A supplier of equipment to solar-farm cleaning contractors needs a robot that drives on the panels and cleans them by wet brushing. Crews now reach over the tables with poles, which is slow and leaves the middle dirty. One operator walks alongside with a radio remote. The robot drags its own water hose, crosses from module to module, and must not drive off an open edge.

Two people carry it from van to table in pieces. Brushing equipment and battery must come off and go on without tools. A stop control on the robot must cut the drives and leave it held on the slope. The supplier expects to sell 120 a year.

The contractors already own 29.4 V, 6 A lithium chargers, 3 bar water supplies, and hose masts with an M8 thread.

| Need | Target or limit |
|---|---|
| Width cleaned in one pass | at least 1,150 mm (a module is 1,134 mm wide) |
| Length × width × height, at rest on flat glass | at most 1,300 × 1,650 × 280 mm |
| Mass, complete | at most 55 kg |
| Heaviest piece carried | at most 25 kg |
| Travel speed | at least 20 m/min |
| Slope | climb 20° with hose; hold on 25° |
| Gaps and steps between modules | 20 mm and 5 mm |
| Open edge ahead or behind | stop with the running gear still on glass |
| Running time, nominal voltage | 3 h, 25.2 V |
| Water | at most 5 l/min, over the full cleaned width |
| Hose load at the water inlet | 30 N down, 45 N backward |
| Snagged hose, at the mast's thread | 360 N |
| Safety line | two points, 1.4 kN each |
| Surroundings | outdoors, wet, 0 to 45 °C; housing IP65 |

The designer's answer:

**What the slope and the hose ask for**

I count 51 kg for drives and grip, and a light 44 kg, without ballast, where weight must keep the robot from tipping. Climbing 20° takes 51 × 9.81 × sin 20° = 171 N, and the hose adds 45 N, so 216 N in all. Holding on 25° with the hose takes 256 N. Against a normal load of 470 N, the climb needs a friction coefficient of 0.46 on wet glass, and the hold 256 / 453 = 0.57. More motor can't buy that, so the running gear must put rubber on the glass.

Four wheels would each press about 125 N onto one short line and drop into every 20 mm gap. Two belts over eight road wheels bring that to 63 N a wheel, and the belt bridges the gap. I choose tracks, each 100 mm wide with 250 mm between its end road wheels. The middle two wheels of each side hang on a bogie that swings 4° each way. That gives 6.3 mm of height difference across its 90 mm, against a 5 mm step.

**One brush or two**

One front brush would be lighter, but the balance rules it out. Without ballast, I estimate the robot's centre of mass 6 mm ahead of the middle. Take away a 10 kg rear unit some 400 mm behind the middle, and the centre moves to (44 × 6 + 10 × 400) / 34 = 125 mm. That is past the front road wheel at 110. Instead of 10 kg of ballast I fit a second brush, which scrubs again. Both units share one design turned half round; only the front one has hoods and a spray bar, and only the rear one ballast.

Each roller sweeps 1,314 mm at 172 mm diameter. A motor inside the roller would be neat, but a 40 mm gearmotor doesn't enter a 34.1 mm core, and every roller change would then involve a cable. The motor lies along the beam instead and drives the roller 1:1 by a toothed belt at one end. The price is a belt case that stands 47 mm outside the end plate and sets the overall width.

**Drives**

The track drum has 42 teeth of 5 mm, so its pitch radius is 33.4 mm. The climb asks 216 × 0.0334 / 2 = 3.6 N m a side. A 150 W motor with a 30:1 worm gear gives 6 N m rated and 14 peak, at 120 rpm: 210 mm × 120 = 25 m/min. I don't trust the worm to lock itself, so each motor has a spring-applied 0.4 N m brake, or 12 N m at the drum. The 25° slope with the hose asks for 4.3. The keyed shaft runs in the gear's hollow output and in a bearing in the outer plate.

Each brush has a 150 W motor with a 10:1 planetary head: 320 rpm, 3.6 N m rated. That is 42 N of drag at the bristle tips. A 6901 bearing in the drive arm takes the belt's pull off the gearhead.

**Letting the brush float**

The mounts pivot on the ends of four extruded wings. Stop screws let the roller sink 1.5° below first contact, which bends the bristles 243 × sin 1.5° = 6 mm. Upward it is free for 20°. Because it rests on stops, a brush beyond the panel's edge doesn't droop. To remove a unit, the crew draws its plug, takes out two hand wheels and lifts its pins from open slots; the front unit's hose uncouples first.

**Edges**

Ultrasonic sensors look down 305 mm from the middle, which is 195 mm ahead of the front road wheels and 165 behind the rear ones. From 0.42 m/s, a 1 m/s² ramp takes 0.42² / 2 = 88 mm, plus the reaction time.

Each sensor stands in line with a track, 185 mm from the middle. A rear pair out near the ends of the beam, 1,248 mm apart, would miss a notch between them, even a missing module. The safety eyes sit at 81 mm, so a line led back over the rear beam passes 185 − 81 = 104 mm inside the rear sensors.

With the front wheels near an edge and the nose down 25°, weight rights the robot with 432 N × (104 cos 25° − 98 sin 25°) = 22.8 N m. The hose's 30 N on the inlet tips it with 15.3, and braking with 4.3. That leaves only 3 N m. The track gearmotors therefore lie in the tail. That is still too little, so two stainless bars of 60 × 10 × 335 mm, 1.6 kg each, are screwed to the slots of the rear beam. They add 31 N × (431 cos 25° − 83 sin 25°) = 11 N m.

**Structure and how it is made**

At 120 a year I avoid dedicated moulds. Tub, lid, hatch and covers are 5052 sheet, laser-cut and folded, with the housing's corner seams welded. Track plates, cheeks and mount arms are laser-cut 6061 plate, with bearing seats reamed or milled afterwards. Beams and wings earn their own 6063 extrusions: some 330 m and 57 m a year. Shafts and axles are turned 303 stainless, and the road wheels acetal. Hoods, belt cases and hatch collar are printed in ASA.

Each safety eye screws into a 9.5 mm strip behind the tail wall, which carries its pull to the wall's corners. At the eye that is 1,400 × 32 / 333 = 135 MPa, about half the yield of 6061-T6. The mast's M8 seat hangs in a bridge on the lid.

**Power, water and wiring**

At an estimated mean of 190 W, three hours need 570 Wh; the pack holds 25.2 V × 25.6 Ah = 645 Wh. It drops between flared lips onto a blind-mating dock set 30 mm off centre, so it mates only one way round. The stop button opens the contactor's coil circuit, and the brakes fall in. It has a 40 mm mushroom head and stands on the lid, ahead of the hatch and 60 mm beside the middle, where the hose's loop runs. A 16 mm head on the tail wall would suit a finger and not a palm, with the rear brush unit's handle and roller close behind it.

One cable runs to each brush unit with power, bus and sensor lines, bowed so that the mount can lift. Five nozzles of 0.8 l/min use 4 l/min. With the brush down on its stops, the middle one's 110° fan reaches about 155 mm to each side at the glass and the others' 165. Nozzles 313 from the middle one would overlap it by only 8, and the hose's 30 N, which bends the bar by some 5 mm, would part the sprays. They sit at 290 instead, for an overlap of 155 + 165 − 290 = 30, or 18 with the bar bent.

**Assembly and service**

Inner plates, posts and wings go on the tub first, then the battery tray while a driver still reaches its screws. Drums, belts, decks and road wheels follow, and the side plates close the frames. Next come mount arms, electronics and lid, and last the two brush units. The track belts are tensioned from outside by a 19 mm spanner on the idler's eccentric axle. Four clamp screws release a roller, and three pins free its bristle sleeve.

**Check against the brief**

- Cleaned width: met, 1,314 mm against 1,150.
- Size: met at rest, 1,173 × 1,486 × 248 mm over screw heads, within 1,300 × 1,650 × 280. With the front brush fully lifted, the hose nipple rises to about 300 mm.
- Mass: a piece-by-piece estimate comes to 51 kg with the ballast, under 55; to be weighed.
- Heaviest piece: the chassis without battery, estimated at 23 kg against 25; to be weighed.
- Speed: met, 25 m/min against 20.
- Slope: torque and brakes are sufficient; grip on wet glass to be tested with both brushes down, as the bristles take load off the tracks. If it falls short, the tread must change.
- Gaps and steps: the bogie has the travel; climbing a wet frame edge to be tested.
- Edges: the distances suffice on paper if telling an edge from a 20 mm gap takes under (165 − 88) / 420 = 0.18 s; to be tested, also with the safety line slack or pulled sideways, when it could come under a rear sensor.
- Running time: 3.4 h at 190 W; the mean draw is to be measured, and the pack tried cold and aged, since 3 h take 88% of its capacity. With all four motors at full rating it is under an hour. Nominal voltage: met, 25.2 V.
- Water: the flow is met, 4 l/min against 5. The full width is covered on paper, with overlaps of at least 30 mm at the glass, or 18 under the hose's load; to be tested.
- Charger, water supply and mast: met, by a 29.4 V, 6 A charging socket, nozzles rated at 3 bar and an M8 seat.
- Hose at the inlet: the spray bar holds, at about 95 MPa against a yield of 205; the printed hoods that carry its ends are to be tested.
- Snagged hose: to be tested. The seat is meant for 360 N at its thread, and a tall mast would multiply the load on the lid. Even at the seat, 360 N × 223 mm = 80 N m tips the robot back if the tracks grip, against some 63 from its weight. A support behind the rear wheels must be worked out, with the masts' height.
- Safety line: the strip holds at 135 MPa, but ends 4.7 mm short of the side walls. The tail wall and its welded seams there are to be worked out; a proof pull is to be done.
- IP65 and temperature: to be tested. The bristle sleeve has 5 mm of growth each way, where 50 K asks for 4.2.
- Tool-free changes: met; brush units by hand wheels, battery by one thumb screw.
- Stop control: it cuts the drives and sets the brakes, by a 40 mm mushroom head on the lid. The grip that then holds the robot on wet glass is to be tested.
- Radio remote: a 433 MHz receiver rated for 200 m is fitted; a stop on loss of signal is to be programmed and tested.

Two more weak spots stay open. The bristles pass the beam's covers by only 1.5 mm, so the brush needs a tolerance on its diameter; the covers can't be shallower, as the motor lies only 0.5 mm inside them. And with the rear unit off, the robot leans on its front brush; it needs a prop under the nose, which isn't in the model yet.

design.py (build123d, millimetres) builds the pieces and their assembly, and ends with product, the parts list, where each made piece names the folder of its shop programs. Its other words: bodies: what moves as one, the first standing still; joins: how the copies of a body hold; joints: a tree, each at 0 in the pose drawn; stops: copies that meet at the end of a range; couples: gears, screws, belts and cables; rolls: how it runs on the floor; cables: drawn only; order: each copy with the way it comes from, and how far; show: about six seconds of the product at work; along: threaded on before the wire is fixed; yearly: how many are made in a year; spec: the ratings, loads, sizes and flows of such a product; drives: what moves each axis. Part 1 of 4:

FILE: design.py
"""Tracked solar panel cleaning robot with two roller brushes. X is travel;
the front brush unit is drawn, and the rear one is the same turned half round, with ballast but without hoods and spray bar."""
from math import acos, atan2, cos, degrees, dist, pi, radians, sin, tan

from build123d import *


# Stock sheet and plate
GAUGE_16, GAUGE_14, GAUGE_13, GAUGE_11 = 1.52, 1.9, 2.28, 3.04
PLATE_5, PLATE_6, PLATE_10, PLATE_13, PLATE_16 = 4.76, 6.35, 9.53, 12.7, 15.88
BEND_R = {GAUGE_16: 2, GAUGE_14: 2, GAUGE_13: 2.5, GAUGE_11: 4}
WELD_GAP = 0.2
PRESS, PIN_PRESS, PLASTIC_PRESS = 0.02, 0.03, 0.15  # so much under size is the seat of an outer ring, of a pin, and of a ring in acetal
PITCH = {3: 0.5, 4: 0.7, 5: 0.8, 6: 1, 8: 1.25}
CLEAR = {3: 3.4, 4: 4.5, 5: 5.5, 6: 6.6, 8: 9}
COUNTERSINK_D = 9.2  # ISO 10642 M4
CLINCH = {3: (4.2, 6.3, 1.5), 4: (5.4, 7.9, 2), 5: (6.4, 8.7, 2)}  # shank, body and height of a self-clinching nut
RIVET_NUT_D, RIVET_NUT_HEAD, RIVET_NUT_L = 6, 9, 12.5  # M4, with a closed end
KEY_SIZES = {12: (4, 2.5, 1.8), 15: (5, 3, 2.3)}  # DIN 6885, by shaft: width, depth in the shaft, depth in the hub

# Housing
TUB_X, TUB_Y, TUB_FLOOR, TUB_T = 276, 120, 47, GAUGE_13
WALL_IN = TUB_Y - TUB_T
SKIRT_GAP = 2.2  # between the tub and the lid's skirt
SEAL_W, SEAL_T, SEAL_LAP, SEAL_SQUEEZE = 10, 5, 1, 1.7  # foam under the lid's roof, which the tub's rim presses into
LID_T, LID_TOP, LID_SKIRT = GAUGE_14, 218, 178
LID_X, LID_Y = TUB_X + SKIRT_GAP + LID_T, TUB_Y + SKIRT_GAP + LID_T
NOSE_X, NOSE_Z = 228, 196
NOSE_SLOPE = atan2(LID_TOP - NOSE_Z, LID_X - NOSE_X)
RIM_DROP = LID_T + SEAL_T - SEAL_SQUEEZE  # of the tub's rim, under the lid's skin
LID_SCREWS = [(-179, 184), (157, 184)]
BUTTON_Y, BUTTON_Z, METER_SCREW_Y = 80, 155, 21
STOP_BUTTON, STOP_DEPTH = (184, -60), 36  # on the lid, beside the hose's loop
EYE_Y, EYE_Z = 81, 82
EYE_STRIP = (226, 30)
SOCKET_X, SOCKET_Z = 223, 156
CHARGE_X, CHARGE_Z = -257, 147
VENT_Z = 150
DOME_X, DOME_D, DOME_RIM, DOME_H = -180, 150, 7, 14
HANDLE_SPAN, HANDLE_RISE, HANDLE_LEAN, HANDLE_D, HANDLE_FOOT = 140, 44, 61, 8, 4
GRIP_L, GRIP_D, GRIP_END_D = 100, 26, 32
BODY_HANDLE_X, BODY_HANDLE_Z = -23, 160

# Battery and its hatch
HATCH_L, HATCH_Y, HATCH_TOP, HATCH_SKIRT, HATCH_TAB = 138, 106, 238, 222.5, (22, 30)
THUMB_X = -12
COLLAR_X, COLLAR_L, COLLAR_W, COLLAR_H, COLLAR_WALL = 71, 129, 207, 16, 6
COLLAR_SCREWS = [(COLLAR_X + i * (COLLAR_L - COLLAR_WALL) / 2, y) for i in (-1, 1) for y in (-85, 0, 85)]
CATCH_Y, CATCH_Z, CATCH_W, CATCH_H = 55, 226, 15, 3
GASKET_T, PAD_T = 3, 10
BATTERY_L, BATTERY_W, BATTERY_H = 110, 184, 130
CRADLE_Z = 97
CRADLE_SCREWS = [(26, 108), (114, 131)]  # the rear one lies behind the track
BATTERY_Z = CRADLE_Z + GAUGE_14
LIP_H, LIP_FLARE, LIP_ANGLE, LIP_PLAY = 20, 14, 25, 0.5  # the tray's lips lead the pack onto its dock
DOCK_L, DOCK_W, DOCK_H, DOCK_SCREW_Y, DOCK_PLAY = 20, 48, 12, 19, 0.7
DOCK_Y = 30  # off centre, so that a pack the wrong way round can't mate

# Bridge for a hose mast
BRIDGE_X, BRIDGE_L, BRIDGE_Y, BRIDGE_TOP = -66, 70, 92, 246
LEG_Y, LEG_H = BRIDGE_Y - 4.5, BRIDGE_TOP - GAUGE_13 - LID_TOP
LEG_TOP_SCREWS, LEG_FOOT_SCREWS = (-28, -17, 17, 28), (-23, 23)
SEAT_L, SEAT_Y, SEAT_Z = 34, 44, LID_TOP + PLATE_10 / 2

# Electronics tray, above the track gearmotors
TRAY_ENDS, TRAY_Y, TRAY_Z, TRAY_T = (-252, -20), 97, 132.5, GAUGE_13
TRAY_TOP = TRAY_Z + TRAY_T
TRAY_SCREWS, TRAY_RIM, TRAY_LIP_Y = [(-178, 145), (-119, 145)], 16, 80
BOARD_X, BOARD_L, BOARD_W, BOARD_R, BOARD_T, STANDOFF_H = -194, 110, 80, 3, 1.6, 12
BOARD_Z = TRAY_Z + STANDOFF_H
BOARD_HOLES = [(i * (BOARD_L / 2 - 5), j * (BOARD_W / 2 - 5)) for i in (-1, 1) for j in (-1, 1)]
PLUGS = {"power": (-36, -33), "coil": (-18, -33), "lamp": (0, -33), "radio": (18, -33), "front": (-30, 33), "rear": (-8, 33), "drivers": (12, 33),
         "position": (32, 33)}
EAR, EAR_T = 10, 3
# Units on the tray: length, width, height, and each copy's x, y and turn
UNITS = {"Track driver": (76, 56, 26, [(-76, 78, 0), (-76, -78, 0)]), "Contactor": (44, 44, 50, [(-105, 0, 90)]),
         "Fuse holder": (56, 34, 28, [(-45, 0, 90)]),
         "Terminal block": (42, 48, 28, [(-155, -76, 90)]), "Radio receiver": (44, 40, 14, [(-213, -74, 0)]),
         "Position receiver": (64, 44, 18, [(-186, 74, 0)])}

# Track frames
TRACK_Y, SIDE_Y = 185, 250
INNER_FACE, SIDE_FACE = TUB_Y + PLATE_6, SIDE_Y - PLATE_6
FRAME_GAP = SIDE_FACE - INNER_FACE
PULLEY_X, PULLEY_Z = 171, 96
DRIVE_X, IDLER_X = -PULLEY_X, PULLEY_X  # the gearmotors lie in the tail, where they balance battery, hoods and hose
PLATE_TOP, PLATE_CHIN, PLATE_KEEL, PLATE_END = 133, 41, 26, 205
INNER_TOP, LOBE_R = 125, 44
POST_D = 15.875
POSTS = [(i * x, z) for i in (1, -1) for x, z in ((82, 113), (97, 72))]
VENT_HOLE_D, VENT_PITCH, VENT_ROWS = 13, (22, 20), (6, 3)
RING_R, RING_SLOT = 30, (10, 5)
WINDOW_X, WINDOW_SIZE = -118, (20, 39)
EAR_SCREW = (202, 60)
DECK_Z, DECK_TABS = 53.5, [(-83, 36), (0, 52), (83, 36)]
CLEAT_X, CLEAT_Z, CLEAT_PITCH = 83, 47, 24

# Track belt and pulleys: AT5, fine enough to run on its teeth round the road wheels
AT5 = {"cord": 0.6, "height": 1.2, "root": 3.5, "tip": 2.5}
BELT_W, BELT_BACK, BELT_TEETH = 100, 3.5, 190
GUIDE_W, GUIDE_H, GUIDE_PLAY = 6, 4, 0.5  # a rib along the belt's middle runs in a groove of every wheel and drum
DRUM_TEETH, DRUM_R, DRUM_L, DRUM_BORE, DRUM_SCREW_R, DRUM_PLAY = 42, 32.8, 102, 46, 27, 0.15
DRUM_GROOVE_R, DRUM_GROOVE_W = DRUM_R - GUIDE_H - GUIDE_PLAY, 9
FLANGE_D, FLANGE_T, SPIGOT_L, BOSS_D, BOSS_L = 74, 4, 8, 30, 24
HUB_Y = DRUM_L / 2 + FLANGE_T
SHAFT_D, SHAFT_BAR, SHAFT_START, JOURNAL_D = 15, 19.05, 70, 12
KEYS = [(92, 32), (TRACK_Y - HUB_Y + BOSS_L / 2, 18)]  # middle and length of the DIN 6885 keys
SHAFT_BEARING_Y, SHAFT_SEAT_D = SIDE_FACE - 1.5, 24 - PRESS / 2  # F6901 bearing
CAP_D, CAP_L, CAP_NOSE_D, CAP_NOSE_L = 22.225, 7, 15.5, 2  # the nose bears on the bearing's inner ring
# The idler's axle is an eccentric: its dial turns it from THROW_ANGLE toward 20 degrees to tighten the belt, and toward 200 to change it.
# All through that tightening the idler stands above the drive pulley, and lifts the top run off the posts
AXLE_D, AXLE_BAR, AXLE_SPIGOT, AXLE_FLATS, THROW, THROW_ANGLE = 20, 22.225, 12, 10.4, 3, 133
DIAL_FLATS, DIAL_T = 19, PLATE_5
GEAR_W, GEAR_D, GEAR_DROP, GEAR_PILOT, MOTOR_SQUARE, MOTOR_END, BRAKE_L = 52, 70, 24, 3.5, 42, 176, 28
GEAR_BOLT_R, GEAR_BOLTS, GEAR_THREAD = 42.5, (145, 228, 340), 12  # a driver reaches them past the pulley's flange

# Road wheels and bogies
WHEEL_R, WHEEL_L, WHEEL_RECESS, WHEEL_BORE = 22, 105, 1, 18
WHEEL_HOLES, WHEEL_HOLE_R, WHEEL_HOLE_D, WHEEL_HOLE_DEPTH = 8, 16.5, 6, 4
WHEEL_Z = WHEEL_R + AT5["height"] + BELT_BACK
FIXED_WHEELS, BOGIE_WHEELS = (-140, 110), (-45, 45)
SPACER_D = 11.112  # bright bar
SPANNER_FLATS, SPANNER_FLAT_L = 6.9, 5  # a 7 mm spanner holds an axle while its first screw is turned
PIVOT_FLATS, PIVOT_PLAY = 9, 0.2  # they key the bogie's pivot in the inner rocker
COLD_PLAY, WARM_PLAY = 0.15, 0.3  # at each bearing, for the acetal wheel to shrink and grow
BOGIE_Z, BOGIE_SWING, BOGIE_SEAT_D = 41, 4, 10
INNER_ROCKER_Y, OUTER_ROCKER_Y = INNER_FACE + 1.2, SIDE_Y + 1.2
BOGIE_FACE = INNER_ROCKER_Y + GAUGE_11
RACE_Y = WHEEL_L / 2 - WHEEL_RECESS
SPACERS = {"Wheel spacer": FRAME_GAP / 2 - RACE_Y, "Short bogie spacer": TRACK_Y - RACE_Y - BOGIE_FACE,
           "Long bogie spacer": OUTER_ROCKER_Y - TRACK_Y - RACE_Y}
NOTCH_W, SLIT_W, SLIT_TOP = 16, 7, 44  # each bogie axle has a notch in the plates, which narrows by a right-angled vee to a slit
VEE_X = BOGIE_WHEELS[1] * cos(radians(BOGIE_SWING)) + (BOGIE_Z - WHEEL_Z) * sin(radians(BOGIE_SWING))
VEE_Z = BOGIE_Z + BOGIE_WHEELS[1] * sin(radians(BOGIE_SWING)) - (BOGIE_Z - WHEEL_Z) * cos(radians(BOGIE_SWING)) + SPACER_D / 2 ** 0.5

# Wings and brush mounts
WING_X, WING_Z, WING_L, WING_H, WING_WALL, PORT_X, PORT_Z = 244, 96, 64, 76, 2.5, 22.5, 29.5
WING_END = SIDE_FACE - PLATE_5
PORTS = [(i * PORT_X, j * PORT_Z) for i in (-1, 1) for j in (-1, 1)]
CHEEK_FACE = SIDE_FACE + PLATE_10
ARM_Y, ARM_BOSS_R, PIVOT_SEAT_D, LIFT = 258, 24, 14, 20
SINK = 1.5  # degrees from where the bristles touch the glass down to the stop screws: 6 mm at the roller
ARM_FLOAT = 1  # an arm slides so far inward on its sleeve to let the lug pass, and the hand wheel draws it out again
ARM_FACE = ARM_Y + PLATE_10
SLEEVE_END = ARM_FACE + 0.3
LIMIT_R, STOP_PIN = 16.5, (28, -4)  # from the pivot
ARCH_X, ARCH_Z = 34, STOP_PIN[1] + 9  # the arm's arch over the stop pin ends here, and leaves a neck of 16 under the hook's slot
HOOK, KNOB, KNOB_HOLE_D = (298, 101), (303, 80), 9
HOOK_THROAT, HOOK_FLARE = 5, 35  # the slot's straight length above the pin's middle, and its flare
LUG_X, LUG_Y, LUG_FOOT, LUG_LEAD = 288, ARM_FACE + PLATE_16 / 2, 57, 4

# Brush unit
BEAM_X, BEAM_W, BEAM_Z, BEAM_H, UNIT_Y = 326, 30, 83, 60, 696
BEAM_FACE, BEAM_TOP, BEAM_FOOT = BEAM_X + BEAM_W, BEAM_Z + BEAM_H / 2, BEAM_Z - BEAM_H / 2
BEAM_Y = UNIT_Y - GAUGE_14
BEAM_WALL, BEAM_FRONT, BEAM_FLANGE = 2.5, 4, 6
SLOTS, SLOT_MOUTH, SLOT_LIP, SLOT_W, SLOT_FLOOR = (68, 98), 8.2, 2.2, 15, BEAM_X + 7.2  # slot 8
TOP_SCREW_X, BEAM_HANDLE_Y, KEY_HOLE_D = 345, -119, 9.5
END_ARM_Y, END_ARM_TIP, GUSSET_R = BEAM_Y - PLATE_16, 514, 18
END_ARM_MID = BEAM_Y - PLATE_16 / 2
BRUSH_X, BRUSH_Z, BRUSH_R, BRUSH_Y, BRUSH_ROWS = 487, 86, 86, 657, 96
BRISTLE_D, SLEEVE_D = 0.2, 44
SLEEVE_GROWTH = 5  # room at each end of the bristle sleeve, which grows 4.2 there in 50 K
CORE_D, CORE_BORE, CORE_Y, CORE_PIN_Y, CORE_PIN_D, CORE_PIN_L, PLUG_L = 38.1, 34.1, 661, 646, 6, 45, 30
CRADLE_START, CRADLE_END, CLAMP_SCREW_Y, CLAMP_H, CLAMP_GAP = 663.5, 677, 12.5, 15, 0.5  # split clamp at each end of a roller
STUB_D, STUB_FLAT, STUB_START, STUB_END = 15, 6, 664, 725.5
BRUSH_RACE_Y, BRUSH_SEAT_D, BRUSH_LAND_D = BEAM_Y - 8, 28 - PRESS, 22  # 6001 bearing
RETAINER_SCREWS = [(BRUSH_X + i * 14.5, BRUSH_Z + j * 14.5) for i in (-1, 1) for j in (-1, 1)]
IDLE_PLATE_SCREW, SPARE_THREAD_X = (449, 94), 437
BRUSH_MOTOR_X, BRUSH_MOTOR_D, BRUSH_MOTOR_L, MOTOR_PILOT, MOTOR_BOLT_R = 377.5, 40, 175, 22, 15.5
MOTOR_SCREWS = [(BRUSH_MOTOR_X + MOTOR_BOLT_R * i, BRUSH_Z + MOTOR_BOLT_R * j) for i, j in ((1, 0), (0, 1), (-1, 0), (0, -1))]
PULLEY_TEETH, PULLEY_R, PULLEY_START, PULLEY_W, PULLEY_L, BRUSH_BELT_TEETH = 24, 18.5, 699.5, 19, 26, 68  # AT5
PULLEY_SCREW = (PULLEY_W + PULLEY_L) / 2
PULLEY_KEY_Y, PULLEY_KEY_L = 714.5, 20
MOTOR_SEAT_D, MOTOR_SEAT_L = 24 - PRESS, 6  # a 6901 bearing takes the belt's pull off the gearhead
# A roller inside the brush belt tensions it; it runs on an eccentric, which one screw locks
TENSIONER, TENSION_THROW, TENSION_D, TENSION_W, TENSION_BORE, TENSION_COLLAR, TENSION_L = (431, 77.3), 3, 32, 18, 15, 4, 27
TENSION_FLATS, TENSION_FLAT_L = 12.9, 4.5
COVER_X, COVER_LAP, COVER_JOINT, COVER_END = 399.5, 337, 340, 485
MOTOR_COVER_SCREWS, DRIVER_COVER_SCREWS = (-620, -320, -10, 310), (360, 465)
MOTOR_DRAINS, DRIVER_DRAINS, DRAIN_D = (-668, -490, -170, 150, 318), (348, 474), 6
BULKHEAD_Y, COVER_MID = 332, 377
BRUSH_DRIVER, BRUSH_DRIVER_Y = (70, 44, 22), 395
SENSOR_SOCKET, SENSOR_PLUG_L = (15, 13), 28  # across and above the driver's foot
END_CAP_SCREWS = [(497, 66), (497, 100)]
LEAD_EXIT_Y, LEAD_HOLE_D, LEAD_EXIT_D, LEAD_RUN = 473, 6.5, 12, 24
BEAM_DRAIN_Y = 481
CABLE_HOLE, CABLE_HOLE_D = (COVER_MID + 4, BEAM_Z - 4), 16  # in the bulkhead
CASE_ENDS, CASE_FOOT, CASE_SEAM, CASE_FACE, CASE_WALL = (329, 529), 47, 726, 743, 3
CASE_START = UNIT_Y + 2  # the posts set the gasket's squeeze
CASE_SCREWS, CASE_VENT, CASE_WELL = [(x, BRUSH_Z) for x in (407, 455)], (431, BRUSH_Z), 7
SENSOR_X, BRACKET_Z, BRACKET_W, BRACKET_T = 305, 84, 26, GAUGE_14
SENSOR_Y, SENSOR_SLOT, SENSOR_Z, SENSOR_L = TRACK_Y, SLOTS[0], 40, 50  # each looks down in line with a track

# Ballast, on the rear unit only: two bars, each with a screw in either slot
BALLAST_Y, BALLAST_L, BALLAST_T = 507.5, 335, 10
BALLAST_SCREWS = [(-120, SLOTS[0]), (120, SLOTS[1])]  # from the bar's middle

# Hoods and spray bar, on the front unit only
HOOD_ENDS, HOOD_ROOF, HOOD_TOP, HOOD_EAVE, HOOD_WALL = (330, 600), (392, 531), 193, 130, 3
HOOD_IN, HOOD_ROOF_IN, HOOD_ROOF_OUT, HOOD_SEAT, HOOD_EDGE, HOOD_LEAN = 578, 602, 676, 134, 4, 3
LEDGE_X, LEDGE_Y, LEDGE_SEAT, LEDGE_SCREWS = 354, 669, 121, (590, 660)
SCALLOPS, NOSE_WELLS, WELL = (TOP_SCREW_X, 394, 458), (522, 564), (5.4, 8.6)
HOOD_SCREWS = [(x, END_ARM_MID) for x in SCALLOPS] + [(TOP_SCREW_X, y) for y in LEDGE_SCREWS]
HOOD_HOLES, HOOD_HOLE_Y = (380, 461), 640
NOTCH_X, NOTCH_Y, HOOD_WINDOWS, WINDOW_Z, RIB_X = 338, (612, 638), [(602, 620), (630, 646)], (124, 137), 343
BAR_X, BAR_Z, BAR_D, BAR_WALL, BAR_Y, BAR_BOSS_R, BAR_BOSS_Y = 586, 146, 12.7, 3, 619.5, 11, 592
# A cross screw keys each end of the bar in its hood. It passes a dry counterbore, outside the end plug
BAR_SCREW_Y, BAR_SCREW_L, BAR_SLOT, BAR_MOUTH_D, BAR_MOUTH_L, BAR_PLUG_L, BAR_INLET_D = 612.5, 25, (5.8, 4.3), 8.2, 14, 12, 4.2
NOZZLE_Y, TEE_D, TEE_FOOT, TEE_TOP, NIPPLE_H = (290, 570), 15.875, -13, 15, 25
NOZZLES = [(0, BAR_Z + TEE_FOOT), *[(s * y, BAR_Z - BAR_D / 2) for y in NOZZLE_Y for s in (-1, 1)]]

X, Y, Z = Vector(1, 0, 0), Vector(0, 1, 0), Vector(0, 0, 1)
ON_FLOOR = (Align.CENTER, Align.CENTER, Align.MIN)


def outline(*corners):
    """A face through corners (u, v), or (u, v, radius) where they are rounded."""
    points, runs = [Vector(*c[:2]) for c in corners], []
    for k, (corner, p) in enumerate(zip(corners, points)):
        back, on = (points[k - 1] - p).normalized(), (points[(k + 1) % len(points)] - p).normalized()
        if len(corner) > 2 and corner[2]:
            half = acos(back.dot(on)) / 2
            reach = corner[2] / tan(half)
            runs.append((p + back * reach, p + (back + on).normalized() * (corner[2] / sin(half) - corner[2]), p + on * reach))
        else:
            runs.append((p,))
    edges = []
    for run, following in zip(runs, runs[1:] + runs[:1]):
        if len(run) == 3:
            edges.append(Edge.make_three_point_arc(*run))
        if (run[-1] - following[0]).length > 1e-6:
            edges.append(Edge.make_line(run[-1], following[0]))
    face = Face(Wire(edges))
    return face if face.normal_at().Z > 0 else -face


def rectangle(u0, u1, v0, v1, radius=0):
    return outline((u0, v0, radius), (u1, v0, radius), (u1, v1, radius), (u0, v1, radius))


def folded(t, *points):
    """The section of a bent sheet of thickness t that lies to the left of a line through the points."""
    points, r, line, back = [Vector(*p) for p in points], BEND_R[t], [], []
    ways = [(b - a).normalized() for a, b in zip(points, points[1:])]
    for p, a, b in zip(points, ways[:1] + ways, ways + ways[-1:]):
        turn, q = a.cross(b).Z, p + Z.cross(a + b) * (t / (1 + a.dot(b)))
        radii = (0, 0) if abs(turn) < 1e-6 else (r + t, r) if turn > 0 else (r, r + t)
        line.append((p.X, p.Y, radii[0]))
        back.append((q.X, q.Y, radii[1]))
    return outline(*line, *back[::-1])


def across(face, y0, y1, mode=Mode.ADD):
    """Extrudes a side view (x, z) from y0 to y1."""
    extrude(Plane.XZ.offset(-y0) * face, y1 - y0, dir=Y, mode=mode)


def along(face, x0, x1, mode=Mode.ADD):
    """Extrudes an end view (y, z) from x0 to x1."""
    extrude(Plane.YZ.offset(x0) * face, x1 - x0, dir=X, mode=mode)


def upward(face, z0, z1, mode=Mode.ADD):
    """Extrudes a plan (x, y) from z0 to z1."""
    extrude(Plane.XY.offset(z0) * face, z1 - z0, dir=Z, mode=mode)


def turn(*profile, mode=Mode.ADD):
    """Revolves a half section (radius, z) about Z."""
    revolve(Plane.XZ * outline(*profile), Axis.Z, mode=mode)


def facing(point, way, side=None):
    """A place at the point whose Z points that way."""
    return Plane(point, x_dir=side or (Y if abs(way.X) > 0.9 else X), z_dir=way).location


def sink(profile, way, points):
    """Holes of one half section, sunk at the points into a face that looks that way."""
    with Locations(*[facing(p, way) for p in points]):
        add(Solid.revolve(Plane.XZ * outline(*profile), 360, Axis.Z), mode=Mode.SUBTRACT)


def drill(d, depth, way, points):
    sink([(0, 0), (d / 2, 0), (d / 2, -depth), (0, -depth)], way, points)


def tap(d, depth, way, points):
    """Blind threads, drilled three pitches deeper."""
    core, floor = (d - PITCH[d]) / 2, depth + 3 * PITCH[d]
    sink([(0, 0), (d / 2, 0), (d / 2, -depth), (core, -depth), (core, -floor), (0, -floor - 0.6 * core)], way, points)


def flats(width, z0, z1):
    """Two flats on a shaft along Z, which look toward Y and away from it."""
    for s in (-1, 1):
        upward(rectangle(-width, width, s * width / 2, s * 2 * width), z0, z1, Mode.SUBTRACT)


def key_seat(d, middle, length):
    """A DIN 6885 keyway in a shaft along Z, on the side toward X."""
    width, deep, _ = KEY_SIZES[d]
    with BuildSketch(Plane.YZ.offset(d / 2 - deep)) as seat, Locations((0, middle)):
        SlotOverall(length, width, rotation=90)
    extrude(seat.sketch, deep, mode=Mode.SUBTRACT)


def keyway(d, z0, z1):
    """A DIN 6885 keyway through a hub."""
    width, _, deep = KEY_SIZES[d]
    upward(rectangle(0, d / 2 + deep, -width / 2, width / 2), z0, z1, Mode.SUBTRACT)


def circles(d, points, mode=Mode.SUBTRACT):
    with Locations(*points):
        Circle(d / 2, mode=mode)


def polar(r, angle, centre=(0, 0)):
    return centre[0] + r * cos(radians(angle)), centre[1] + r * sin(radians(angle))


def toothed(teeth, r, form, play=0.3):
    """The corners of a timing pulley's section, with a gap on its first axis."""
    floor = r - form["height"] - 0.1
    mouth, foot = degrees((form["root"] / 2 + play) / r), degrees((form["tip"] / 2 + play - 0.05) / floor)
    return [polar(radius, 360 * k / teeth + a) for k in range(teeth) for radius, a in ((r, -mouth), (floor, -foot), (floor, foot), (r, mouth))]


class BeltPath:
    """The pitch line of a belt round wheels (x, z, radius under the belt's back), listed anticlockwise. It starts where it meets the first wheel."""

    def __init__(self, wheels, teeth, form):
        self.wheels, self.teeth, self.form = wheels, teeth, form
        pairs = list(zip(wheels, wheels[1:] + wheels[:1]))
        self.leaves = [atan2(b[1] - a[1], b[0] - a[0]) - acos((a[2] - b[2]) / dist(a[:2], b[:2])) for a, b in pairs]
        self.wraps = [(self.leaves[k] - self.leaves[k - 1]) % (2 * pi) for k in range(len(wheels))]
        self.arcs = [wrap * (w[2] + form["cord"]) for wrap, w in zip(self.wraps, wheels)]
        self.spans = [(dist(a[:2], b[:2]) ** 2 - (a[2] - b[2]) ** 2) ** 0.5 for a, b in pairs]
        self.pitch = (sum(self.arcs) + sum(self.spans)) / teeth

    def point(self, s, out):
        s %= self.pitch * self.teeth
        for k, (x, z, r) in enumerate(self.wheels):
            if s <= self.arcs[k] + self.spans[k] + 1e-9:
                angle, run = self.leaves[k] - max(self.arcs[k] - s, 0) / (r + self.form["cord"]), max(s - self.arcs[k], 0)
                return x + (r + out) * cos(angle) - run * sin(angle), z + (r + out) * sin(angle) + run * cos(angle)
            s -= self.arcs[k] + self.spans[k]

    def phase(self, k):
        """The angle of a belt tooth on wheel k."""
        past = -sum(self.arcs[:k] + self.spans[:k]) % self.pitch
        return degrees(self.leaves[k - 1] + past / (self.wheels[k][2] + self.form["cord"]))

    def loop(self, out):
        """The closed line that runs so far outside the roots of the teeth."""
        edges, s = [], 0
        for arc, span in zip(self.arcs, self.spans):
            edges += [Edge.make_three_point_arc(*[self.point(s + arc * f, out) for f in (0, 0.5, 1)]),
                      Edge.make_line(self.point(s + arc, out), self.point(s + arc + span, out))]
            s += arc + span
        return Wire(edges)

    def section(self, back):
        form = self.form
        flank = ((-form["root"] / 2, 0), (-form["tip"] / 2, -form["height"]), (form["tip"] / 2, -form["height"]), (form["root"] / 2, 0))
        return Face(self.loop(back), [Wire.make_polygon([self.point(k * self.pitch + ds, out) for k in range(self.teeth) for ds, out in flank])])


IDLER = polar(THROW, THROW_ANGLE, (IDLER_X, PULLEY_Z))
TENSION_ROLLER = polar(TENSION_THROW, 0, TENSIONER)
TRACK_PATH = BeltPath([(*IDLER, DRUM_R), (DRIVE_X, PULLEY_Z, DRUM_R), *[(x, WHEEL_Z, WHEEL_R + AT5["height"]) for x in FIXED_WHEELS]],
                      BELT_TEETH, AT5)
BRUSH_PATH = BeltPath([(BRUSH_X, BRUSH_Z, PULLEY_R), (BRUSH_MOTOR_X, BRUSH_Z, PULLEY_R), (*TENSION_ROLLER, TENSION_D / 2 + AT5["height"])],
                      BRUSH_BELT_TEETH, AT5)
GEAR_SCREWS = [polar(GEAR_BOLT_R, angle, (DRIVE_X, PULLEY_Z)) for angle in GEAR_BOLTS]
DRUM_SCREWS = [polar(DRUM_SCREW_R, 45 + 90 * k) for k in range(4)]
WHEEL_RING = [polar(WHEEL_HOLE_R, 360 * k / WHEEL_HOLES) for k in range(WHEEL_HOLES)]


# ---- Housing


def under_lid(drop, x):
    """The height at x of a line that runs so far under the lid's skin."""
    return min(LID_TOP - drop, LID_TOP - drop / cos(NOSE_SLOPE) - (x - NOSE_X) * tan(NOSE_SLOPE))


def lid_line(drop, x0, x1):
    """That line's corners (x, z), from x1 back to x0."""
    return [(x, under_lid(drop, x)) for x in (x1, NOSE_X - drop * tan(NOSE_SLOPE / 2), x0)]


def make_tub():
    """The rim follows the lid's roof. The corner seams are welded shut and dressed after bending; they are drawn open"""
    t, bend = TUB_T, TUB_T + BEND_R[TUB_T]
    tail, nose, low = (under_lid(RIM_DROP, x) for x in (-TUB_X, TUB_X - t / 2, TUB_X))
    side = outline((-TUB_X, TUB_FLOOR + bend), (TUB_X, TUB_FLOOR + bend), *lid_line(RIM_DROP, -TUB_X, TUB_X))
    with BuildPart() as tub:
        along(folded(t, (-TUB_Y, low), (-TUB_Y, TUB_FLOOR), (TUB_Y, TUB_FLOOR), (TUB_Y, low)), bend - TUB_X, TUB_X - bend)
        across(folded(t, (-TUB_X, nose), (-TUB_X, TUB_FLOOR), (TUB_X, TUB_FLOOR), (TUB_X, nose)), bend - TUB_Y, TUB_Y - bend)
        for s, top in ((-1, tail), (1, nose)):
            across(side, *sorted((s * WALL_IN, s * TUB_Y)))
            upward(rectangle(s * (TUB_X - t), s * TUB_X, WELD_GAP - WALL_IN, WALL_IN - WELD_GAP), TUB_FLOOR + bend, top)
        with BuildSketch(Plane.XZ):
            circles(CLEAR[6], POSTS, Mode.ADD)
            circles(CLEAR[5], [*GEAR_SCREWS, *[(i * WING_X + x, WING_Z + z) for i in (-1, 1) for x, z in PORTS]], Mode.ADD)
            circles(CLEAR[5], [(BODY_HANDLE_X + i * HANDLE_SPAN / 2, BODY_HANDLE_Z) for i in (-1, 1)], Mode.ADD)
            circles(CLEAR[4], [(BODY_HANDLE_X, BODY_HANDLE_Z), *TRAY_SCREWS, *CRADLE_SCREWS], Mode.ADD)
            circles(RIVET_NUT_D, LID_SCREWS, Mode.ADD)
            circles(24.5, [(DRIVE_X, PULLEY_Z)], Mode.ADD)  # passes the gearmotor's pilot
        extrude(amount=TUB_Y, both=True, mode=Mode.SUBTRACT)
        for s in (-1, 1):
            drill(20.4, t, s * Y, [(s * SOCKET_X, s * TUB_Y, SOCKET_Z)])
        drill(16.4, t, -Y, [(CHARGE_X, -TUB_Y, CHARGE_Z)])
        drill(16.4, t, X, [(TUB_X, 0, VENT_Z)])
        with BuildSketch(Plane.YZ):
            circles(20.4, [(-BUTTON_Y, BUTTON_Z)], Mode.ADD)
            circles(CLEAR[8], [(s * EYE_Y, EYE_Z) for s in (-1, 1)], Mode.ADD)
            circles(CLEAR[3], [(s * METER_SCREW_Y, BUTTON_Z) for s in (-1, 1)], Mode.ADD)
            with Locations((0, BUTTON_Z)):
                RectangleRounded(31, 13, 1.5)
        extrude(amount=-TUB_X, mode=Mode.SUBTRACT)
    return tub.part


def make_lid():
    """The corner seams are welded shut and dressed after bending; they are drawn open"""
    t, bend = LID_T, LID_T + BEND_R[LID_T]
    slope, wall = tan(NOSE_SLOPE), LID_Y - LID_T
    with BuildPart() as lid:
        across(folded(t, (LID_X, LID_SKIRT), (LID_X, NOSE_Z), (NOSE_X, LID_TOP), (-LID_X, LID_TOP), (-LID_X, LID_SKIRT)), bend - LID_Y, LID_Y - bend)
        along(folded(t, (LID_Y, LID_SKIRT), (LID_Y, LID_TOP), (-LID_Y, LID_TOP), (-LID_Y, LID_SKIRT)), bend - LID_X, NOSE_X - 1)
        across(folded(t, (LID_X, LID_SKIRT), (LID_X, NOSE_Z), (NOSE_X + 3, LID_TOP - 3 * slope)), WELD_GAP - wall, wall - WELD_GAP)
        across(rectangle(-LID_X, t - LID_X, LID_SKIRT, LID_TOP - bend), WELD_GAP - wall, wall - WELD_GAP)
        skirt = outline((-LID_X, LID_SKIRT), (LID_X, LID_SKIRT), (LID_X, NOSE_Z, bend), (NOSE_X + bend / slope, LID_TOP - bend),
                        (-LID_X, LID_TOP - bend))
        across(skirt, wall, LID_Y)
        across(skirt, -LID_Y, -wall)
        drill(CLEAR[4], 2 * LID_Y, Y, [(x, LID_Y, z) for x, z in LID_SCREWS])
        with BuildSketch(Plane.XY.offset(LID_TOP)):
            with Locations((COLLAR_X, 0)):
                RectangleRounded(COLLAR_L - 2 * COLLAR_WALL, COLLAR_W - 2 * COLLAR_WALL, 3)
            circles(3.2, COLLAR_SCREWS, Mode.ADD)
            circles(20.4, [(DOME_X, 0), STOP_BUTTON], Mode.ADD)
            circles(CLINCH[5][0], [(THUMB_X, 0)], Mode.ADD)
            circles(CLEAR[3], [(BRIDGE_X + x, s * LEG_Y) for x in LEG_FOOT_SCREWS for s in (-1, 1)], Mode.ADD)
        extrude(amount=-t, mode=Mode.SUBTRACT)
    return lid.part


def make_hatch():
    """Two slots hook over the collar's catches, and a thumb screw holds the tab."""
    t, bend = GAUGE_14, GAUGE_14 + BEND_R[GAUGE_14]
    wall, top = HATCH_Y - t, [(HATCH_L, HATCH_SKIRT), (HATCH_L, HATCH_TOP), (0, HATCH_TOP)]
    with BuildPart() as hatch:
        across(folded(t, *top, (0, HATCH_SKIRT)), bend - HATCH_Y, HATCH_Y - bend)
        across(folded(t, *top, (0, LID_TOP + t), (-HATCH_TAB[0], LID_TOP + t)), -HATCH_TAB[1] / 2, HATCH_TAB[1] / 2)
        along(folded(t, (HATCH_Y, HATCH_SKIRT), (HATCH_Y, HATCH_TOP), (-HATCH_Y, HATCH_TOP), (-HATCH_Y, HATCH_SKIRT)), bend, HATCH_L - bend)
        for s, x in ((-1, 0), (1, HATCH_L - t)):
            upward(rectangle(0, HATCH_L, s * wall, s * HATCH_Y), HATCH_SKIRT, HATCH_TOP - bend)
            upward(rectangle(x, x + t, WELD_GAP - wall, wall - WELD_GAP), HATCH_SKIRT, HATCH_TOP - bend)
        for y in (-CATCH_Y, CATCH_Y):
            along(rectangle(y - CATCH_W / 2 - 1, y + CATCH_W / 2 + 1, CATCH_Z, CATCH_Z + CATCH_H + 0.6), HATCH_L - t, HATCH_L,
                  Mode.SUBTRACT)
        drill(CLEAR[5], t, Z, [(THUMB_X, 0, LID_TOP + t)])
    return hatch.part


def collar_plan():
    with BuildSketch() as plan:
        with Locations((COLLAR_X, 0)):
            RectangleRounded(COLLAR_L, COLLAR_W, 5)
            RectangleRounded(COLLAR_L - 2 * COLLAR_WALL, COLLAR_W - 2 * COLLAR_WALL, 3, mode=Mode.SUBTRACT)
    return plan.sketch


def make_hatch_collar():
    front = COLLAR_X + COLLAR_L / 2
    with BuildPart() as collar:
        upward(collar_plan(), LID_TOP, LID_TOP + COLLAR_H)
        for y in (-CATCH_Y, CATCH_Y):
            across(outline((front, CATCH_Z), (front + 3, CATCH_Z), (front + 3, CATCH_Z + 1.5), (front, CATCH_Z + CATCH_H)), y - CATCH_W / 2,
                   y + CATCH_W / 2)
        drill(2.3, 10, -Z, [(x, y, LID_TOP) for x, y in COLLAR_SCREWS])
    return collar.part


def make_hatch_gasket():
    with BuildPart() as gasket:
        upward(collar_plan(), 0, GASKET_T)
    return gasket.part


def make_battery_pad():
    with BuildPart() as pad:
        upward(rectangle(-48, 48, -8, 8, 2), 0, PAD_T)
    return pad.part


def flared_lips(middle, size):
    """The section of the battery tray through two opposite lips."""
    half = size / 2 + LIP_PLAY + GAUGE_14
    lip = [polar(LIP_FLARE, 90 - LIP_ANGLE, (half, CRADLE_Z + LIP_H)), (half, CRADLE_Z + LIP_H), (half, CRADLE_Z)]
    return folded(GAUGE_14, *[(middle - u, z) for u, z in lip], *[(middle + u, z) for u, z in lip[::-1]])


def make_battery_tray():
    t, tab, relief = GAUGE_14, 14, 2.5
    flat = BATTERY_L / 2 + LIP_PLAY - BEND_R[t]
    with BuildPart() as tray:
        across(flared_lips(COLLAR_X, BATTERY_L), -BATTERY_W / 2 + 10, BATTERY_W / 2 - 10)
        along(flared_lips(0, BATTERY_W), CRADLE_SCREWS[0][0] + tab + relief, CRADLE_SCREWS[1][0] - tab - relief)
        for x, z in CRADLE_SCREWS:
            along(folded(t, (-WALL_IN, z + 9), (-WALL_IN, CRADLE_Z), (WALL_IN, CRADLE_Z), (WALL_IN, z + 9)), max(x - tab, COLLAR_X - flat),
                  min(x + tab, COLLAR_X + flat))
        drill(CLINCH[4][0], 2 * WALL_IN, Y, [(x, WALL_IN, z) for x, z in CRADLE_SCREWS])
        drill(CLEAR[3], t, Z, [(COLLAR_X, DOCK_Y + s * DOCK_SCREW_Y, BATTERY_Z) for s in (-1, 1)])
        upward(rectangle(COLLAR_X - 7, COLLAR_X + 7, DOCK_Y - 13, DOCK_Y + 13, 3), CRADLE_Z, BATTERY_Z, Mode.SUBTRACT)
    return tray.part


def unit_screws(name):
    length, _, _, copies = UNITS[name]
    return [polar(i * (length + EAR) / 2, angle, (x, y)) for x, y, angle in copies for i in (-1, 1)]


def make_electronics_tray():
    """It hangs by its side flanges, which step down under the handle strips. A lip stiffens the front edge."""
    t, (rear, front), (first, second) = TRAY_T, TRAY_ENDS, TRAY_SCREWS
    with BuildPart() as tray:
        upward(outline((rear, -TRAY_Y, 6), (first[0], -TRAY_Y), (first[0], TRAY_Y), (rear, TRAY_Y, 6)), TRAY_Z, TRAY_TOP)
        for top, end in ((TRAY_Z + TRAY_RIM, front - 8), (first[1] + 8, second[0] + 9)):
            along(folded(t, (-WALL_IN, top), (-WALL_IN, TRAY_Z), (WALL_IN, TRAY_Z), (WALL_IN, top)), first[0] - 9, end)
        across(folded(t, (second[0], TRAY_Z), (front, TRAY_Z), (front, TRAY_Z + TRAY_RIM)), -TRAY_LIP_Y, TRAY_LIP_Y)
        drill(CLINCH[4][0], 2 * WALL_IN, Y, [(x, WALL_IN, z) for x, z in TRAY_SCREWS])
        drill(CLINCH[3][0], t, Z, [(BOARD_X + x, y, TRAY_TOP) for x, y in BOARD_HOLES])
        drill(CLINCH[3][0], t, Z, [(x, y, TRAY_TOP) for name in UNITS for x, y in unit_screws(name)])
    return tray.part


def make_controller_board():
    with BuildPart() as board:
        with BuildSketch():
            RectangleRounded(BOARD_L, BOARD_W, BOARD_R)
            circles(3.2, BOARD_HOLES)
        extrude(amount=BOARD_T)
    return board.part


def make_handle_strip():
    # A tapped backing strip inside the wall
    with BuildPart() as strip:
        with BuildSketch():
            RectangleRounded(HANDLE_SPAN + 18, 16, 3)
            circles(5, [(i * HANDLE_SPAN / 2, 0) for i in (-1, 1)])
            circles(4, [(0, 0)])
        extrude(amount=PLATE_6)
    return strip.part


def make_eye_strip():
    # Takes both eye bolts inside the tail wall, and carries their pull to the side walls
    with BuildPart() as strip:
        with BuildSketch():
            RectangleRounded(*EYE_STRIP, 3)
            circles(8, [(s * EYE_Y, 0) for s in (-1, 1)])
        extrude(amount=PLATE_10)
    return strip.part


def make_bridge_top():
    t, half, tab = GAUGE_13, BRIDGE_L / 2, SEAT_L / 2
    root = SEAT_Y + t + BEND_R[t]
    side = [(half, BRIDGE_Y, 2), (-half, BRIDGE_Y, 2), (-half, BRIDGE_Y - 9, 2), (-tab, BRIDGE_Y - 18, 12), (-tab, root), (tab, root),
            (tab, root + 2), (tab + 4, root + 2, 1.5)]
    with BuildPart() as top:
        upward(outline(*side, *[(c[0], -c[1], *c[2:]) for c in side[::-1]]), BRIDGE_TOP - t, BRIDGE_TOP)
        along(folded(t, (root + 1, BRIDGE_TOP), (SEAT_Y, BRIDGE_TOP), (SEAT_Y, LID_TOP + 0.3)), -tab, tab)
        along(folded(t, (-SEAT_Y, LID_TOP + 0.3), (-SEAT_Y, BRIDGE_TOP), (-root - 1, BRIDGE_TOP)), -tab, tab)
        drill(CLEAR[3], t, Z, [(x, s * LEG_Y, BRIDGE_TOP) for x in LEG_TOP_SCREWS for s in (-1, 1)])
        drill(CLEAR[3], 2 * (SEAT_Y + t), Y, [(0, SEAT_Y + t, SEAT_Z)])
    return top.part


def make_bridge_leg():
    with BuildPart() as leg:
        Box(BRIDGE_L, PLATE_6, LEG_H, align=ON_FLOOR)
        tap(3, 7, Z, [(x, 0, LEG_H) for x in LEG_TOP_SCREWS])
        tap(3, 7, -Z, [(x, 0, 0) for x in LEG_FOOT_SCREWS])
    return leg.part


def make_mast_seat():
    with BuildPart() as seat:
        Box(SEAT_L, 2 * SEAT_Y, PLATE_10)
        Hole(8 / 2)  # M8, for the mast or eye that takes the hose's pull; from there a slack loop runs to the spray bar
        for s in (-1, 1):
            tap(3, 7, s * Y, [(0, s * SEAT_Y, 0)])
    return seat.part


# ---- Track frames


def keel():
    """The lower edge of both track plates, from the rear to the front."""
    rear, front = FIXED_WHEELS
    half = [(NOTCH_W / 2, PLATE_KEEL, 2), (NOTCH_W / 2, VEE_Z - NOTCH_W / 2, 3), (SLIT_W / 2, VEE_Z - SLIT_W / 2, 0), (SLIT_W / 2, SLIT_TOP, 3)]
    notches = [(x + i * u, z, r) for x in (-VEE_X, VEE_X) for i in (-1, 1) for u, z, r in half[::-i]]
    low = WHEEL_Z - 9
    return [(-PLATE_END, PLATE_CHIN, 6), (rear - 9, PLATE_CHIN, 4), (rear - 9, low, 8), (rear + 7, low, 5), (rear + 16, PLATE_KEEL, 4), *notches,
            (front - 16, PLATE_KEEL, 4), (front - 7, low, 5), (front + 16, low, 10), (front + 16, PLATE_CHIN, 4), (PLATE_END, PLATE_CHIN, 6)]


def frame_holes():
    """What both track plates have in common."""
    circles(CLEAR[6], POSTS)
    circles(CLEAR[5], [(x, WHEEL_Z) for x in FIXED_WHEELS])
    circles(BOGIE_SEAT_D, [(0, BOGIE_Z)])
    circles(SHAFT_SEAT_D, [(DRIVE_X, PULLEY_Z)])
    circles(AXLE_SPIGOT, [(IDLER_X, PULLEY_Z)])
    for x, width in DECK_TABS:
        with Locations((x, DECK_Z + PLATE_5 / 2)):
            Rectangle(width + 0.4, PLATE_5 + 0.4, mode=Mode.SUBTRACT)


def make_side_plate():
    with BuildPart() as plate:
        with BuildSketch(Plane.XZ):
            add(outline(*keel(), (PLATE_END + 12, PULLEY_Z, 60), (PLATE_END, PLATE_TOP, 5), (-PLATE_END, PLATE_TOP, 5),
                        (-PLATE_END - 12, PULLEY_Z, 60)))
            frame_holes()
            with Locations((0, PULLEY_Z)), GridLocations(*VENT_PITCH, *VENT_ROWS):
                Circle(VENT_HOLE_D / 2, mode=Mode.SUBTRACT)
            with Locations((-PULLEY_X, PULLEY_Z), (PULLEY_X, PULLEY_Z)), PolarLocations(RING_R, 8):
                SlotOverall(*RING_SLOT, rotation=90, mode=Mode.SUBTRACT)
            with Locations((WINDOW_X, PULLEY_Z)):
                RectangleRounded(*WINDOW_SIZE, 3, mode=Mode.SUBTRACT)
            circles(CLEAR[5], [(i * EAR_SCREW[0], EAR_SCREW[1]) for i in (-1, 1)])
            circles(CLEAR[4], [(i * CLEAT_X + j * CLEAT_PITCH / 2, CLEAT_Z) for i in (-1, 1) for j in (-1, 1)])
        extrude(amount=PLATE_6 / 2, both=True)
    return plate.part


def make_inner_plate():
    end = WING_X - WING_L / 2 - 1
    with BuildPart() as plate:
        with BuildSketch(Plane.XZ):
            add(outline(*keel(), (PLATE_END, INNER_TOP), (DRIVE_X, INNER_TOP), (DRIVE_X, INNER_TOP + 2), (-end, INNER_TOP + 2, 3), (-end, PULLEY_Z),
                        (-PLATE_END, PULLEY_Z)))
            circles(2 * LOBE_R, [(i * PULLEY_X, PULLEY_Z) for i in (-1, 1)], Mode.ADD)
            Rectangle(2 * end, 2 * LID_TOP, mode=Mode.INTERSECT)
            frame_holes()
            circles(CLEAR[5], GEAR_SCREWS)
            with Locations((0, PULLEY_Z - 2)):
                RectangleRounded(130, 40, 10, mode=Mode.SUBTRACT)
        extrude(amount=PLATE_6 / 2, both=True)
    return plate.part


def make_deck():
    """Its tabs lie in the slots of both plates and keep the frame square."""
    end, half = DECK_TABS[-1][0] + DECK_TABS[-1][1] / 2 + 4, FRAME_GAP / 2 - 0.1
    with BuildPart() as deck:
        with BuildSketch():
            Rectangle(2 * end, 2 * half)
            for x, width in DECK_TABS:
                add(rectangle(x - width / 2, x + width / 2, TUB_Y + 0.5 - TRACK_Y, SIDE_Y + 0.8 - TRACK_Y))
            with GridLocations(100, 0, 2, 1):
                RectangleRounded(80, 84, 12, mode=Mode.SUBTRACT)
        extrude(amount=PLATE_5)
    return deck.part


def make_deck_cleat():
    with BuildPart() as cleat:
        with BuildSketch():
            RectangleRounded(CLEAT_PITCH + 12, 2 * (DECK_Z - CLEAT_Z), 2)
            circles(4, [(i * CLEAT_PITCH / 2, 0) for i in (-1, 1)])
        extrude(amount=PLATE_5)
    return cleat.part


def make_post():
    r, h = POST_D / 2, FRAME_GAP / 2
    with BuildPart() as post:
        turn((0, -h), (r - 0.4, -h), (r, 0.4 - h), (r, h - 0.4), (r - 0.4, h), (0, h))
        for s in (-1, 1):
            tap(6, 13, s * Z, [(0, 0, s * h)])
    return post.part


def make_drum():
    """Extruded AT5 pulley stock, bored for the hubs and grooved for the belt's rib."""
    with BuildPart() as drum:
        upward(outline(*toothed(DRUM_TEETH, DRUM_R, AT5, DRUM_PLAY)), -DRUM_L / 2, DRUM_L / 2)
        Hole(DRUM_BORE / 2)
        revolve(Plane.XZ * rectangle(DRUM_GROOVE_R, DRUM_R + 1, -DRUM_GROOVE_W / 2, DRUM_GROOVE_W / 2), Axis.Z, mode=Mode.SUBTRACT)
        for s in (-1, 1):
            sink([(0, 0), (DRUM_BORE / 2 + 0.4, 0), (DRUM_BORE / 2, -0.4), (0, -0.4)], s * Z, [(0, 0, s * DRUM_L / 2)])
            tap(4, 10, s * Z, [(x, y, s * DRUM_L / 2) for x, y in DRUM_SCREWS])
    return drum.part


def hub(*nose):
    """A belt flange with a spigot for the drum; nose is the rest of its half section."""
    r, spigot, end = FLANGE_D / 2, DRUM_BORE / 2 - 0.02, FLANGE_T + SPIGOT_L
    turn((r - 0.5, 0), (r, 0.5), (r, FLANGE_T - 1), (r - 4, FLANGE_T), (spigot, FLANGE_T), (spigot, end - 0.6), (spigot - 0.6, end), *nose)
    sink([(0, 0), (COUNTERSINK_D / 2, 0), (CLEAR[4] / 2, (CLEAR[4] - COUNTERSINK_D) / 2), (CLEAR[4] / 2, -FLANGE_T), (0, -FLANGE_T)], -Z,
         [(x, y, 0) for x, y in DRUM_SCREWS])

def make_drive_hub():
    r = SHAFT_D / 2
    with BuildPart() as part:
        hub((BOSS_D / 2, FLANGE_T + SPIGOT_L), (BOSS_D / 2, BOSS_L - 0.5), (BOSS_D / 2 - 0.5, BOSS_L), (r + 0.5, BOSS_L), (r, BOSS_L - 0.5), (r, 0.5),
            (r + 0.5, 0))
        keyway(SHAFT_D, 0, BOSS_L)
    return part.part


def make_idler_hub():
    end, seat = FLANGE_T + SPIGOT_L, (37 - PRESS) / 2
    with BuildPart() as part:
        hub((seat + 0.4, end), (seat, end - 0.4), (seat, end - 9), (16.5, end - 9), (16.5, 0))  # seat of a 6904 bearing
    return part.part


def make_drive_shaft():
    """Z runs outward from the robot's middle."""
    r, journal, collar = SHAFT_D / 2 - 0.01, JOURNAL_D / 2, HUB_Y - BOSS_L - 0.1
    end = SHAFT_BEARING_Y + 5.7
    with BuildPart() as shaft:
        turn((0, SHAFT_START), (r - 1, SHAFT_START), (r, SHAFT_START + 2), (r, TRACK_Y - collar), (SHAFT_BAR / 2, TRACK_Y - collar),
             (SHAFT_BAR / 2, TRACK_Y + collar), (r, TRACK_Y + collar),
             (r, SHAFT_BEARING_Y - 0.5), (r - 0.5, SHAFT_BEARING_Y), (journal, SHAFT_BEARING_Y), (journal, end - 0.5), (journal - 0.5, end), (0, end))
        tap(6, 11, Z, [(0, 0, end)])
        for middle, length in KEYS:
            key_seat(SHAFT_D, middle, length)
    return shaft.part


def collar(d, bore, length):
    with BuildPart() as part:
        turn((bore / 2, 0), (d / 2 - 0.3, 0), (d / 2, 0.3), (d / 2, length - 0.3), (d / 2 - 0.3, length), (bore / 2, length))
    return part.part


def make_shaft_cap():
    r, nose, bore = CAP_D / 2, CAP_NOSE_D / 2, CLEAR[6] / 2
    with BuildPart() as cap:
        turn((bore, 0), (nose - 0.3, 0), (nose, 0.3), (nose, CAP_NOSE_L), (r, CAP_NOSE_L), (r, CAP_L - 0.5), (r - 0.5, CAP_L), (bore, CAP_L))
    return cap.part


def flatted(d, width):
    """A circle with two flats that run along its first axis."""
    with BuildSketch() as section:
        Circle(d / 2)
        Rectangle(d + 1, width, mode=Mode.INTERSECT)
    return section.sketch


def make_idler_axle():
    """Z runs outward. Both spigots lie THROW off the journals; the outer one has flats for the dial, and the thread of the lock bolt."""
    race, r, d = HUB_Y - FLANGE_T - SPIGOT_L - 0.1, AXLE_D / 2, AXLE_SPIGOT - 0.06
    inner, outer, off = 0.3 - FRAME_GAP / 2, FRAME_GAP / 2, Pos(-THROW, 0)
    start, end = inner - PLATE_6 + 0.5, outer + PLATE_6 + DIAL_T - 0.6
    with BuildPart() as axle:
        turn((0, inner), (r - 0.5, inner), (r, inner + 0.5), (r, -race), (AXLE_BAR / 2, -race), (AXLE_BAR / 2, race), (r, race), (r, outer - 0.5),
             (r - 0.5, outer), (0, outer))
        upward(off * Face(Wire.make_circle(d / 2)), start, outer + PLATE_6 - 0.5)
        upward(off * flatted(d, AXLE_FLATS), outer, end)
        chamfer(axle.faces().sort_by(Axis.Z)[0].edges(), 0.5)
        tap(8, 16, Z, [(-THROW, 0, end)])
    return axle.part


def make_tension_dial():
    """Keyed on the axle's flats: a 19 mm spanner sets the belt, and the screw locks dial and axle to the side plate."""
    with BuildPart() as dial:
        with BuildSketch():
            add(outline(*[(*polar(DIAL_FLATS / 3 ** 0.5, 60 * k), 2) for k in range(6)]))
            add(flatted(AXLE_SPIGOT + 0.2, AXLE_FLATS + 0.25), mode=Mode.SUBTRACT)
        extrude(amount=DIAL_T)
    return dial.part


def make_road_wheel():
    """It runs on the tips of the belt's teeth, and its groove steers the belt by the rib."""
    h, r, seat, hole = WHEEL_L / 2, (22 - PLASTIC_PRESS) / 2, RACE_Y - 7, WHEEL_HOLE_D / 2
    floor, flank = WHEEL_R + AT5["height"] - GUIDE_H - GUIDE_PLAY, GUIDE_W / 2 + GUIDE_PLAY
    half = [(floor, flank), (WHEEL_R, flank), (WHEEL_R, h - 0.5), (WHEEL_R - 0.5, h), (11.5, h), (r, h - 0.5), (r, seat),
            (WHEEL_BORE / 2, seat)]  # seats of 608 bearings
    with BuildPart() as wheel:
        turn(*half, *[(a, -b) for a, b in half[::-1]])
        for s in (-1, 1):
            sink([(0, 0), (hole, 0), (hole, -WHEEL_HOLE_DEPTH), (0, -WHEEL_HOLE_DEPTH - 0.6 * hole)], s * Z, [(x, y, s * h) for x, y in WHEEL_RING])
    return wheel.part


def wheel_axle(inner, outer, both_ends):
    # Reaches from the face at inner to the one at outer. Its shoulders keep the inner rings of two 608 bearings apart
    r, shoulder, z0, z1 = 3.995, RACE_Y - 7 - COLD_PLAY, inner - TRACK_Y, outer - TRACK_Y
    with BuildPart() as axle:
        turn((0, z0), (r - 0.4, z0), (r, z0 + 0.4), (r, -shoulder), (SPACER_D / 2, -shoulder), (SPACER_D / 2, shoulder), (r, shoulder), (r, z1 - 0.4),
             (r - 0.4, z1), (0, z1))
        flats(SPANNER_FLATS, z1 - SPANNER_FLAT_L, z1)
        if both_ends:
            flats(SPANNER_FLATS, z0, z0 + SPANNER_FLAT_L)
        tap(5, 11, -Z, [(0, 0, z0)])
        tap(5, 11, Z, [(0, 0, z1)])
    return axle.part


def make_wheel_axle():
    return wheel_axle(INNER_FACE, SIDE_FACE, True)


def make_bogie_axle():
    return wheel_axle(BOGIE_FACE, OUTER_ROCKER_Y, False)


def make_wheel_spacer():
    return collar(SPACER_D, 8.1, SPACERS["Wheel spacer"] - WARM_PLAY)


def make_short_bogie_spacer():
    return collar(SPACER_D, 8.1, SPACERS["Short bogie spacer"] - WARM_PLAY)


def make_long_bogie_spacer():
    return collar(SPACER_D, 8.1, SPACERS["Long bogie spacer"] - WARM_PLAY)


def make_bogie_pivot():
    """Z runs outward from the robot's middle. The inner rocker sits on the flats, and holds it while the outer rocker's screw is turned."""
    r, body, start, seat, shoulder = 3.98, SPACER_D / 2, TUB_Y + 0.5, INNER_ROCKER_Y + PIVOT_PLAY, SIDE_FACE - 0.3
    with BuildPart() as pivot:
        turn((0, start), (r - 0.5, start), (r, start + 0.5), (r, seat), (body - 0.4, seat), (body, seat + 0.4), (body, shoulder), (r, shoulder),
             (r, OUTER_ROCKER_Y - 0.3), (r - 0.3, OUTER_ROCKER_Y), (0, OUTER_ROCKER_Y))
        flats(PIVOT_FLATS, seat, BOGIE_FACE)
        tap(5, 11, Z, [(0, 0, OUTER_ROCKER_Y)])
    return pivot.part


def rocker(t, pivot_hole, crown):
    reach, drop = BOGIE_WHEELS[1], WHEEL_Z - BOGIE_Z
    with BuildPart() as part:
        with BuildSketch(Plane.XZ):
            add(outline((-reach - 8, drop - 9, 7), (0, -12, 30), (reach + 8, drop - 9, 7), (reach + 8, drop + 6, 7), (0, crown, 20),
                        (-reach - 8, drop + 6, 7)))
            circles(CLEAR[5], [(x, drop) for x in BOGIE_WHEELS])
            add(pivot_hole, mode=Mode.SUBTRACT)
        extrude(amount=t / 2, both=True)
    return part.part


def make_outer_rocker():
    return rocker(PLATE_6, Face(Wire.make_circle(CLEAR[5] / 2)), 14)


def make_inner_rocker():
    return rocker(GAUGE_11, flatted(SPACER_D + PIVOT_PLAY, PIVOT_FLATS + PIVOT_PLAY), 10)


# ---- Wings and brush mounts, drawn about the pivot


def wing_section():
    """The corners of the extrusion's outside and of its hollow, which leaves a boss round each screw port."""
    x, z, bx, bz = WING_L / 2, WING_H / 2, PORT_X - 5, PORT_Z - 5
    quarter = [(x - WING_WALL, bz, 1), (bx, bz, 4), (bx, z - WING_WALL, 1)]
    half = quarter + [(-u, v, r) for u, v, r in quarter[::-1]]
    return [(x, -z, 4), (x, z, 4), (-x, z, 4), (-x, -z, 4)], half + [(-u, -v, r) for u, v, r in half]


def make_wing():
    outside, hollow = wing_section()
    length = WING_END - TUB_Y
    with BuildPart() as wing:
        upward(outline(*outside), 0, length)
        upward(outline(*hollow), 0, length, Mode.SUBTRACT)
        tap(5, 15, -Z, [(x, z, 0) for x, z in PORTS])
        tap(5, 15, Z, [(x, z, length) for x, z in PORTS])
    return wing.part


def make_wing_cap():
    x, z, r, ear = WING_L / 2, WING_H / 2, 6.5, (EAR_SCREW[0] - WING_X, EAR_SCREW[1] - WING_Z)
    with BuildPart() as cap:
        with BuildSketch(Plane.XZ):
            add(outline((x, -z, 4), (x, z, 4), (-x, z, 4), (-x, ear[1] + r, 3), (ear[0] - r, ear[1] + r, r), (ear[0] - r, ear[1] - r, r),
                        (-x, ear[1] - r, 3), (5 - x, -z, 3)))
            circles(CLEAR[5], PORTS)
            circles(5, [ear])
            circles(CLEAR[8], [(0, 0)])
        extrude(amount=PLATE_5 / 2, both=True)
    return cap.part


def make_cheek():
    x, z = WING_L / 2 + 3, WING_H / 2
    with BuildPart() as cheek:
        with BuildSketch(Plane.XZ):
            add(outline((x, -z, 4), (x, z - 1, 4), (-6, z - 1, 14), (-PORT_X - 5.5, 8, 20), (-PORT_X - 5.5, -z, 4)))
            circles(CLEAR[5], [p for p in PORTS if p != (-PORT_X, PORT_Z)])
            circles(8, [(0, 0)])
            circles(6 - PIN_PRESS, [STOP_PIN, (0, -LIMIT_R)])
        extrude(amount=PLATE_10 / 2, both=True)
    return cheek.part
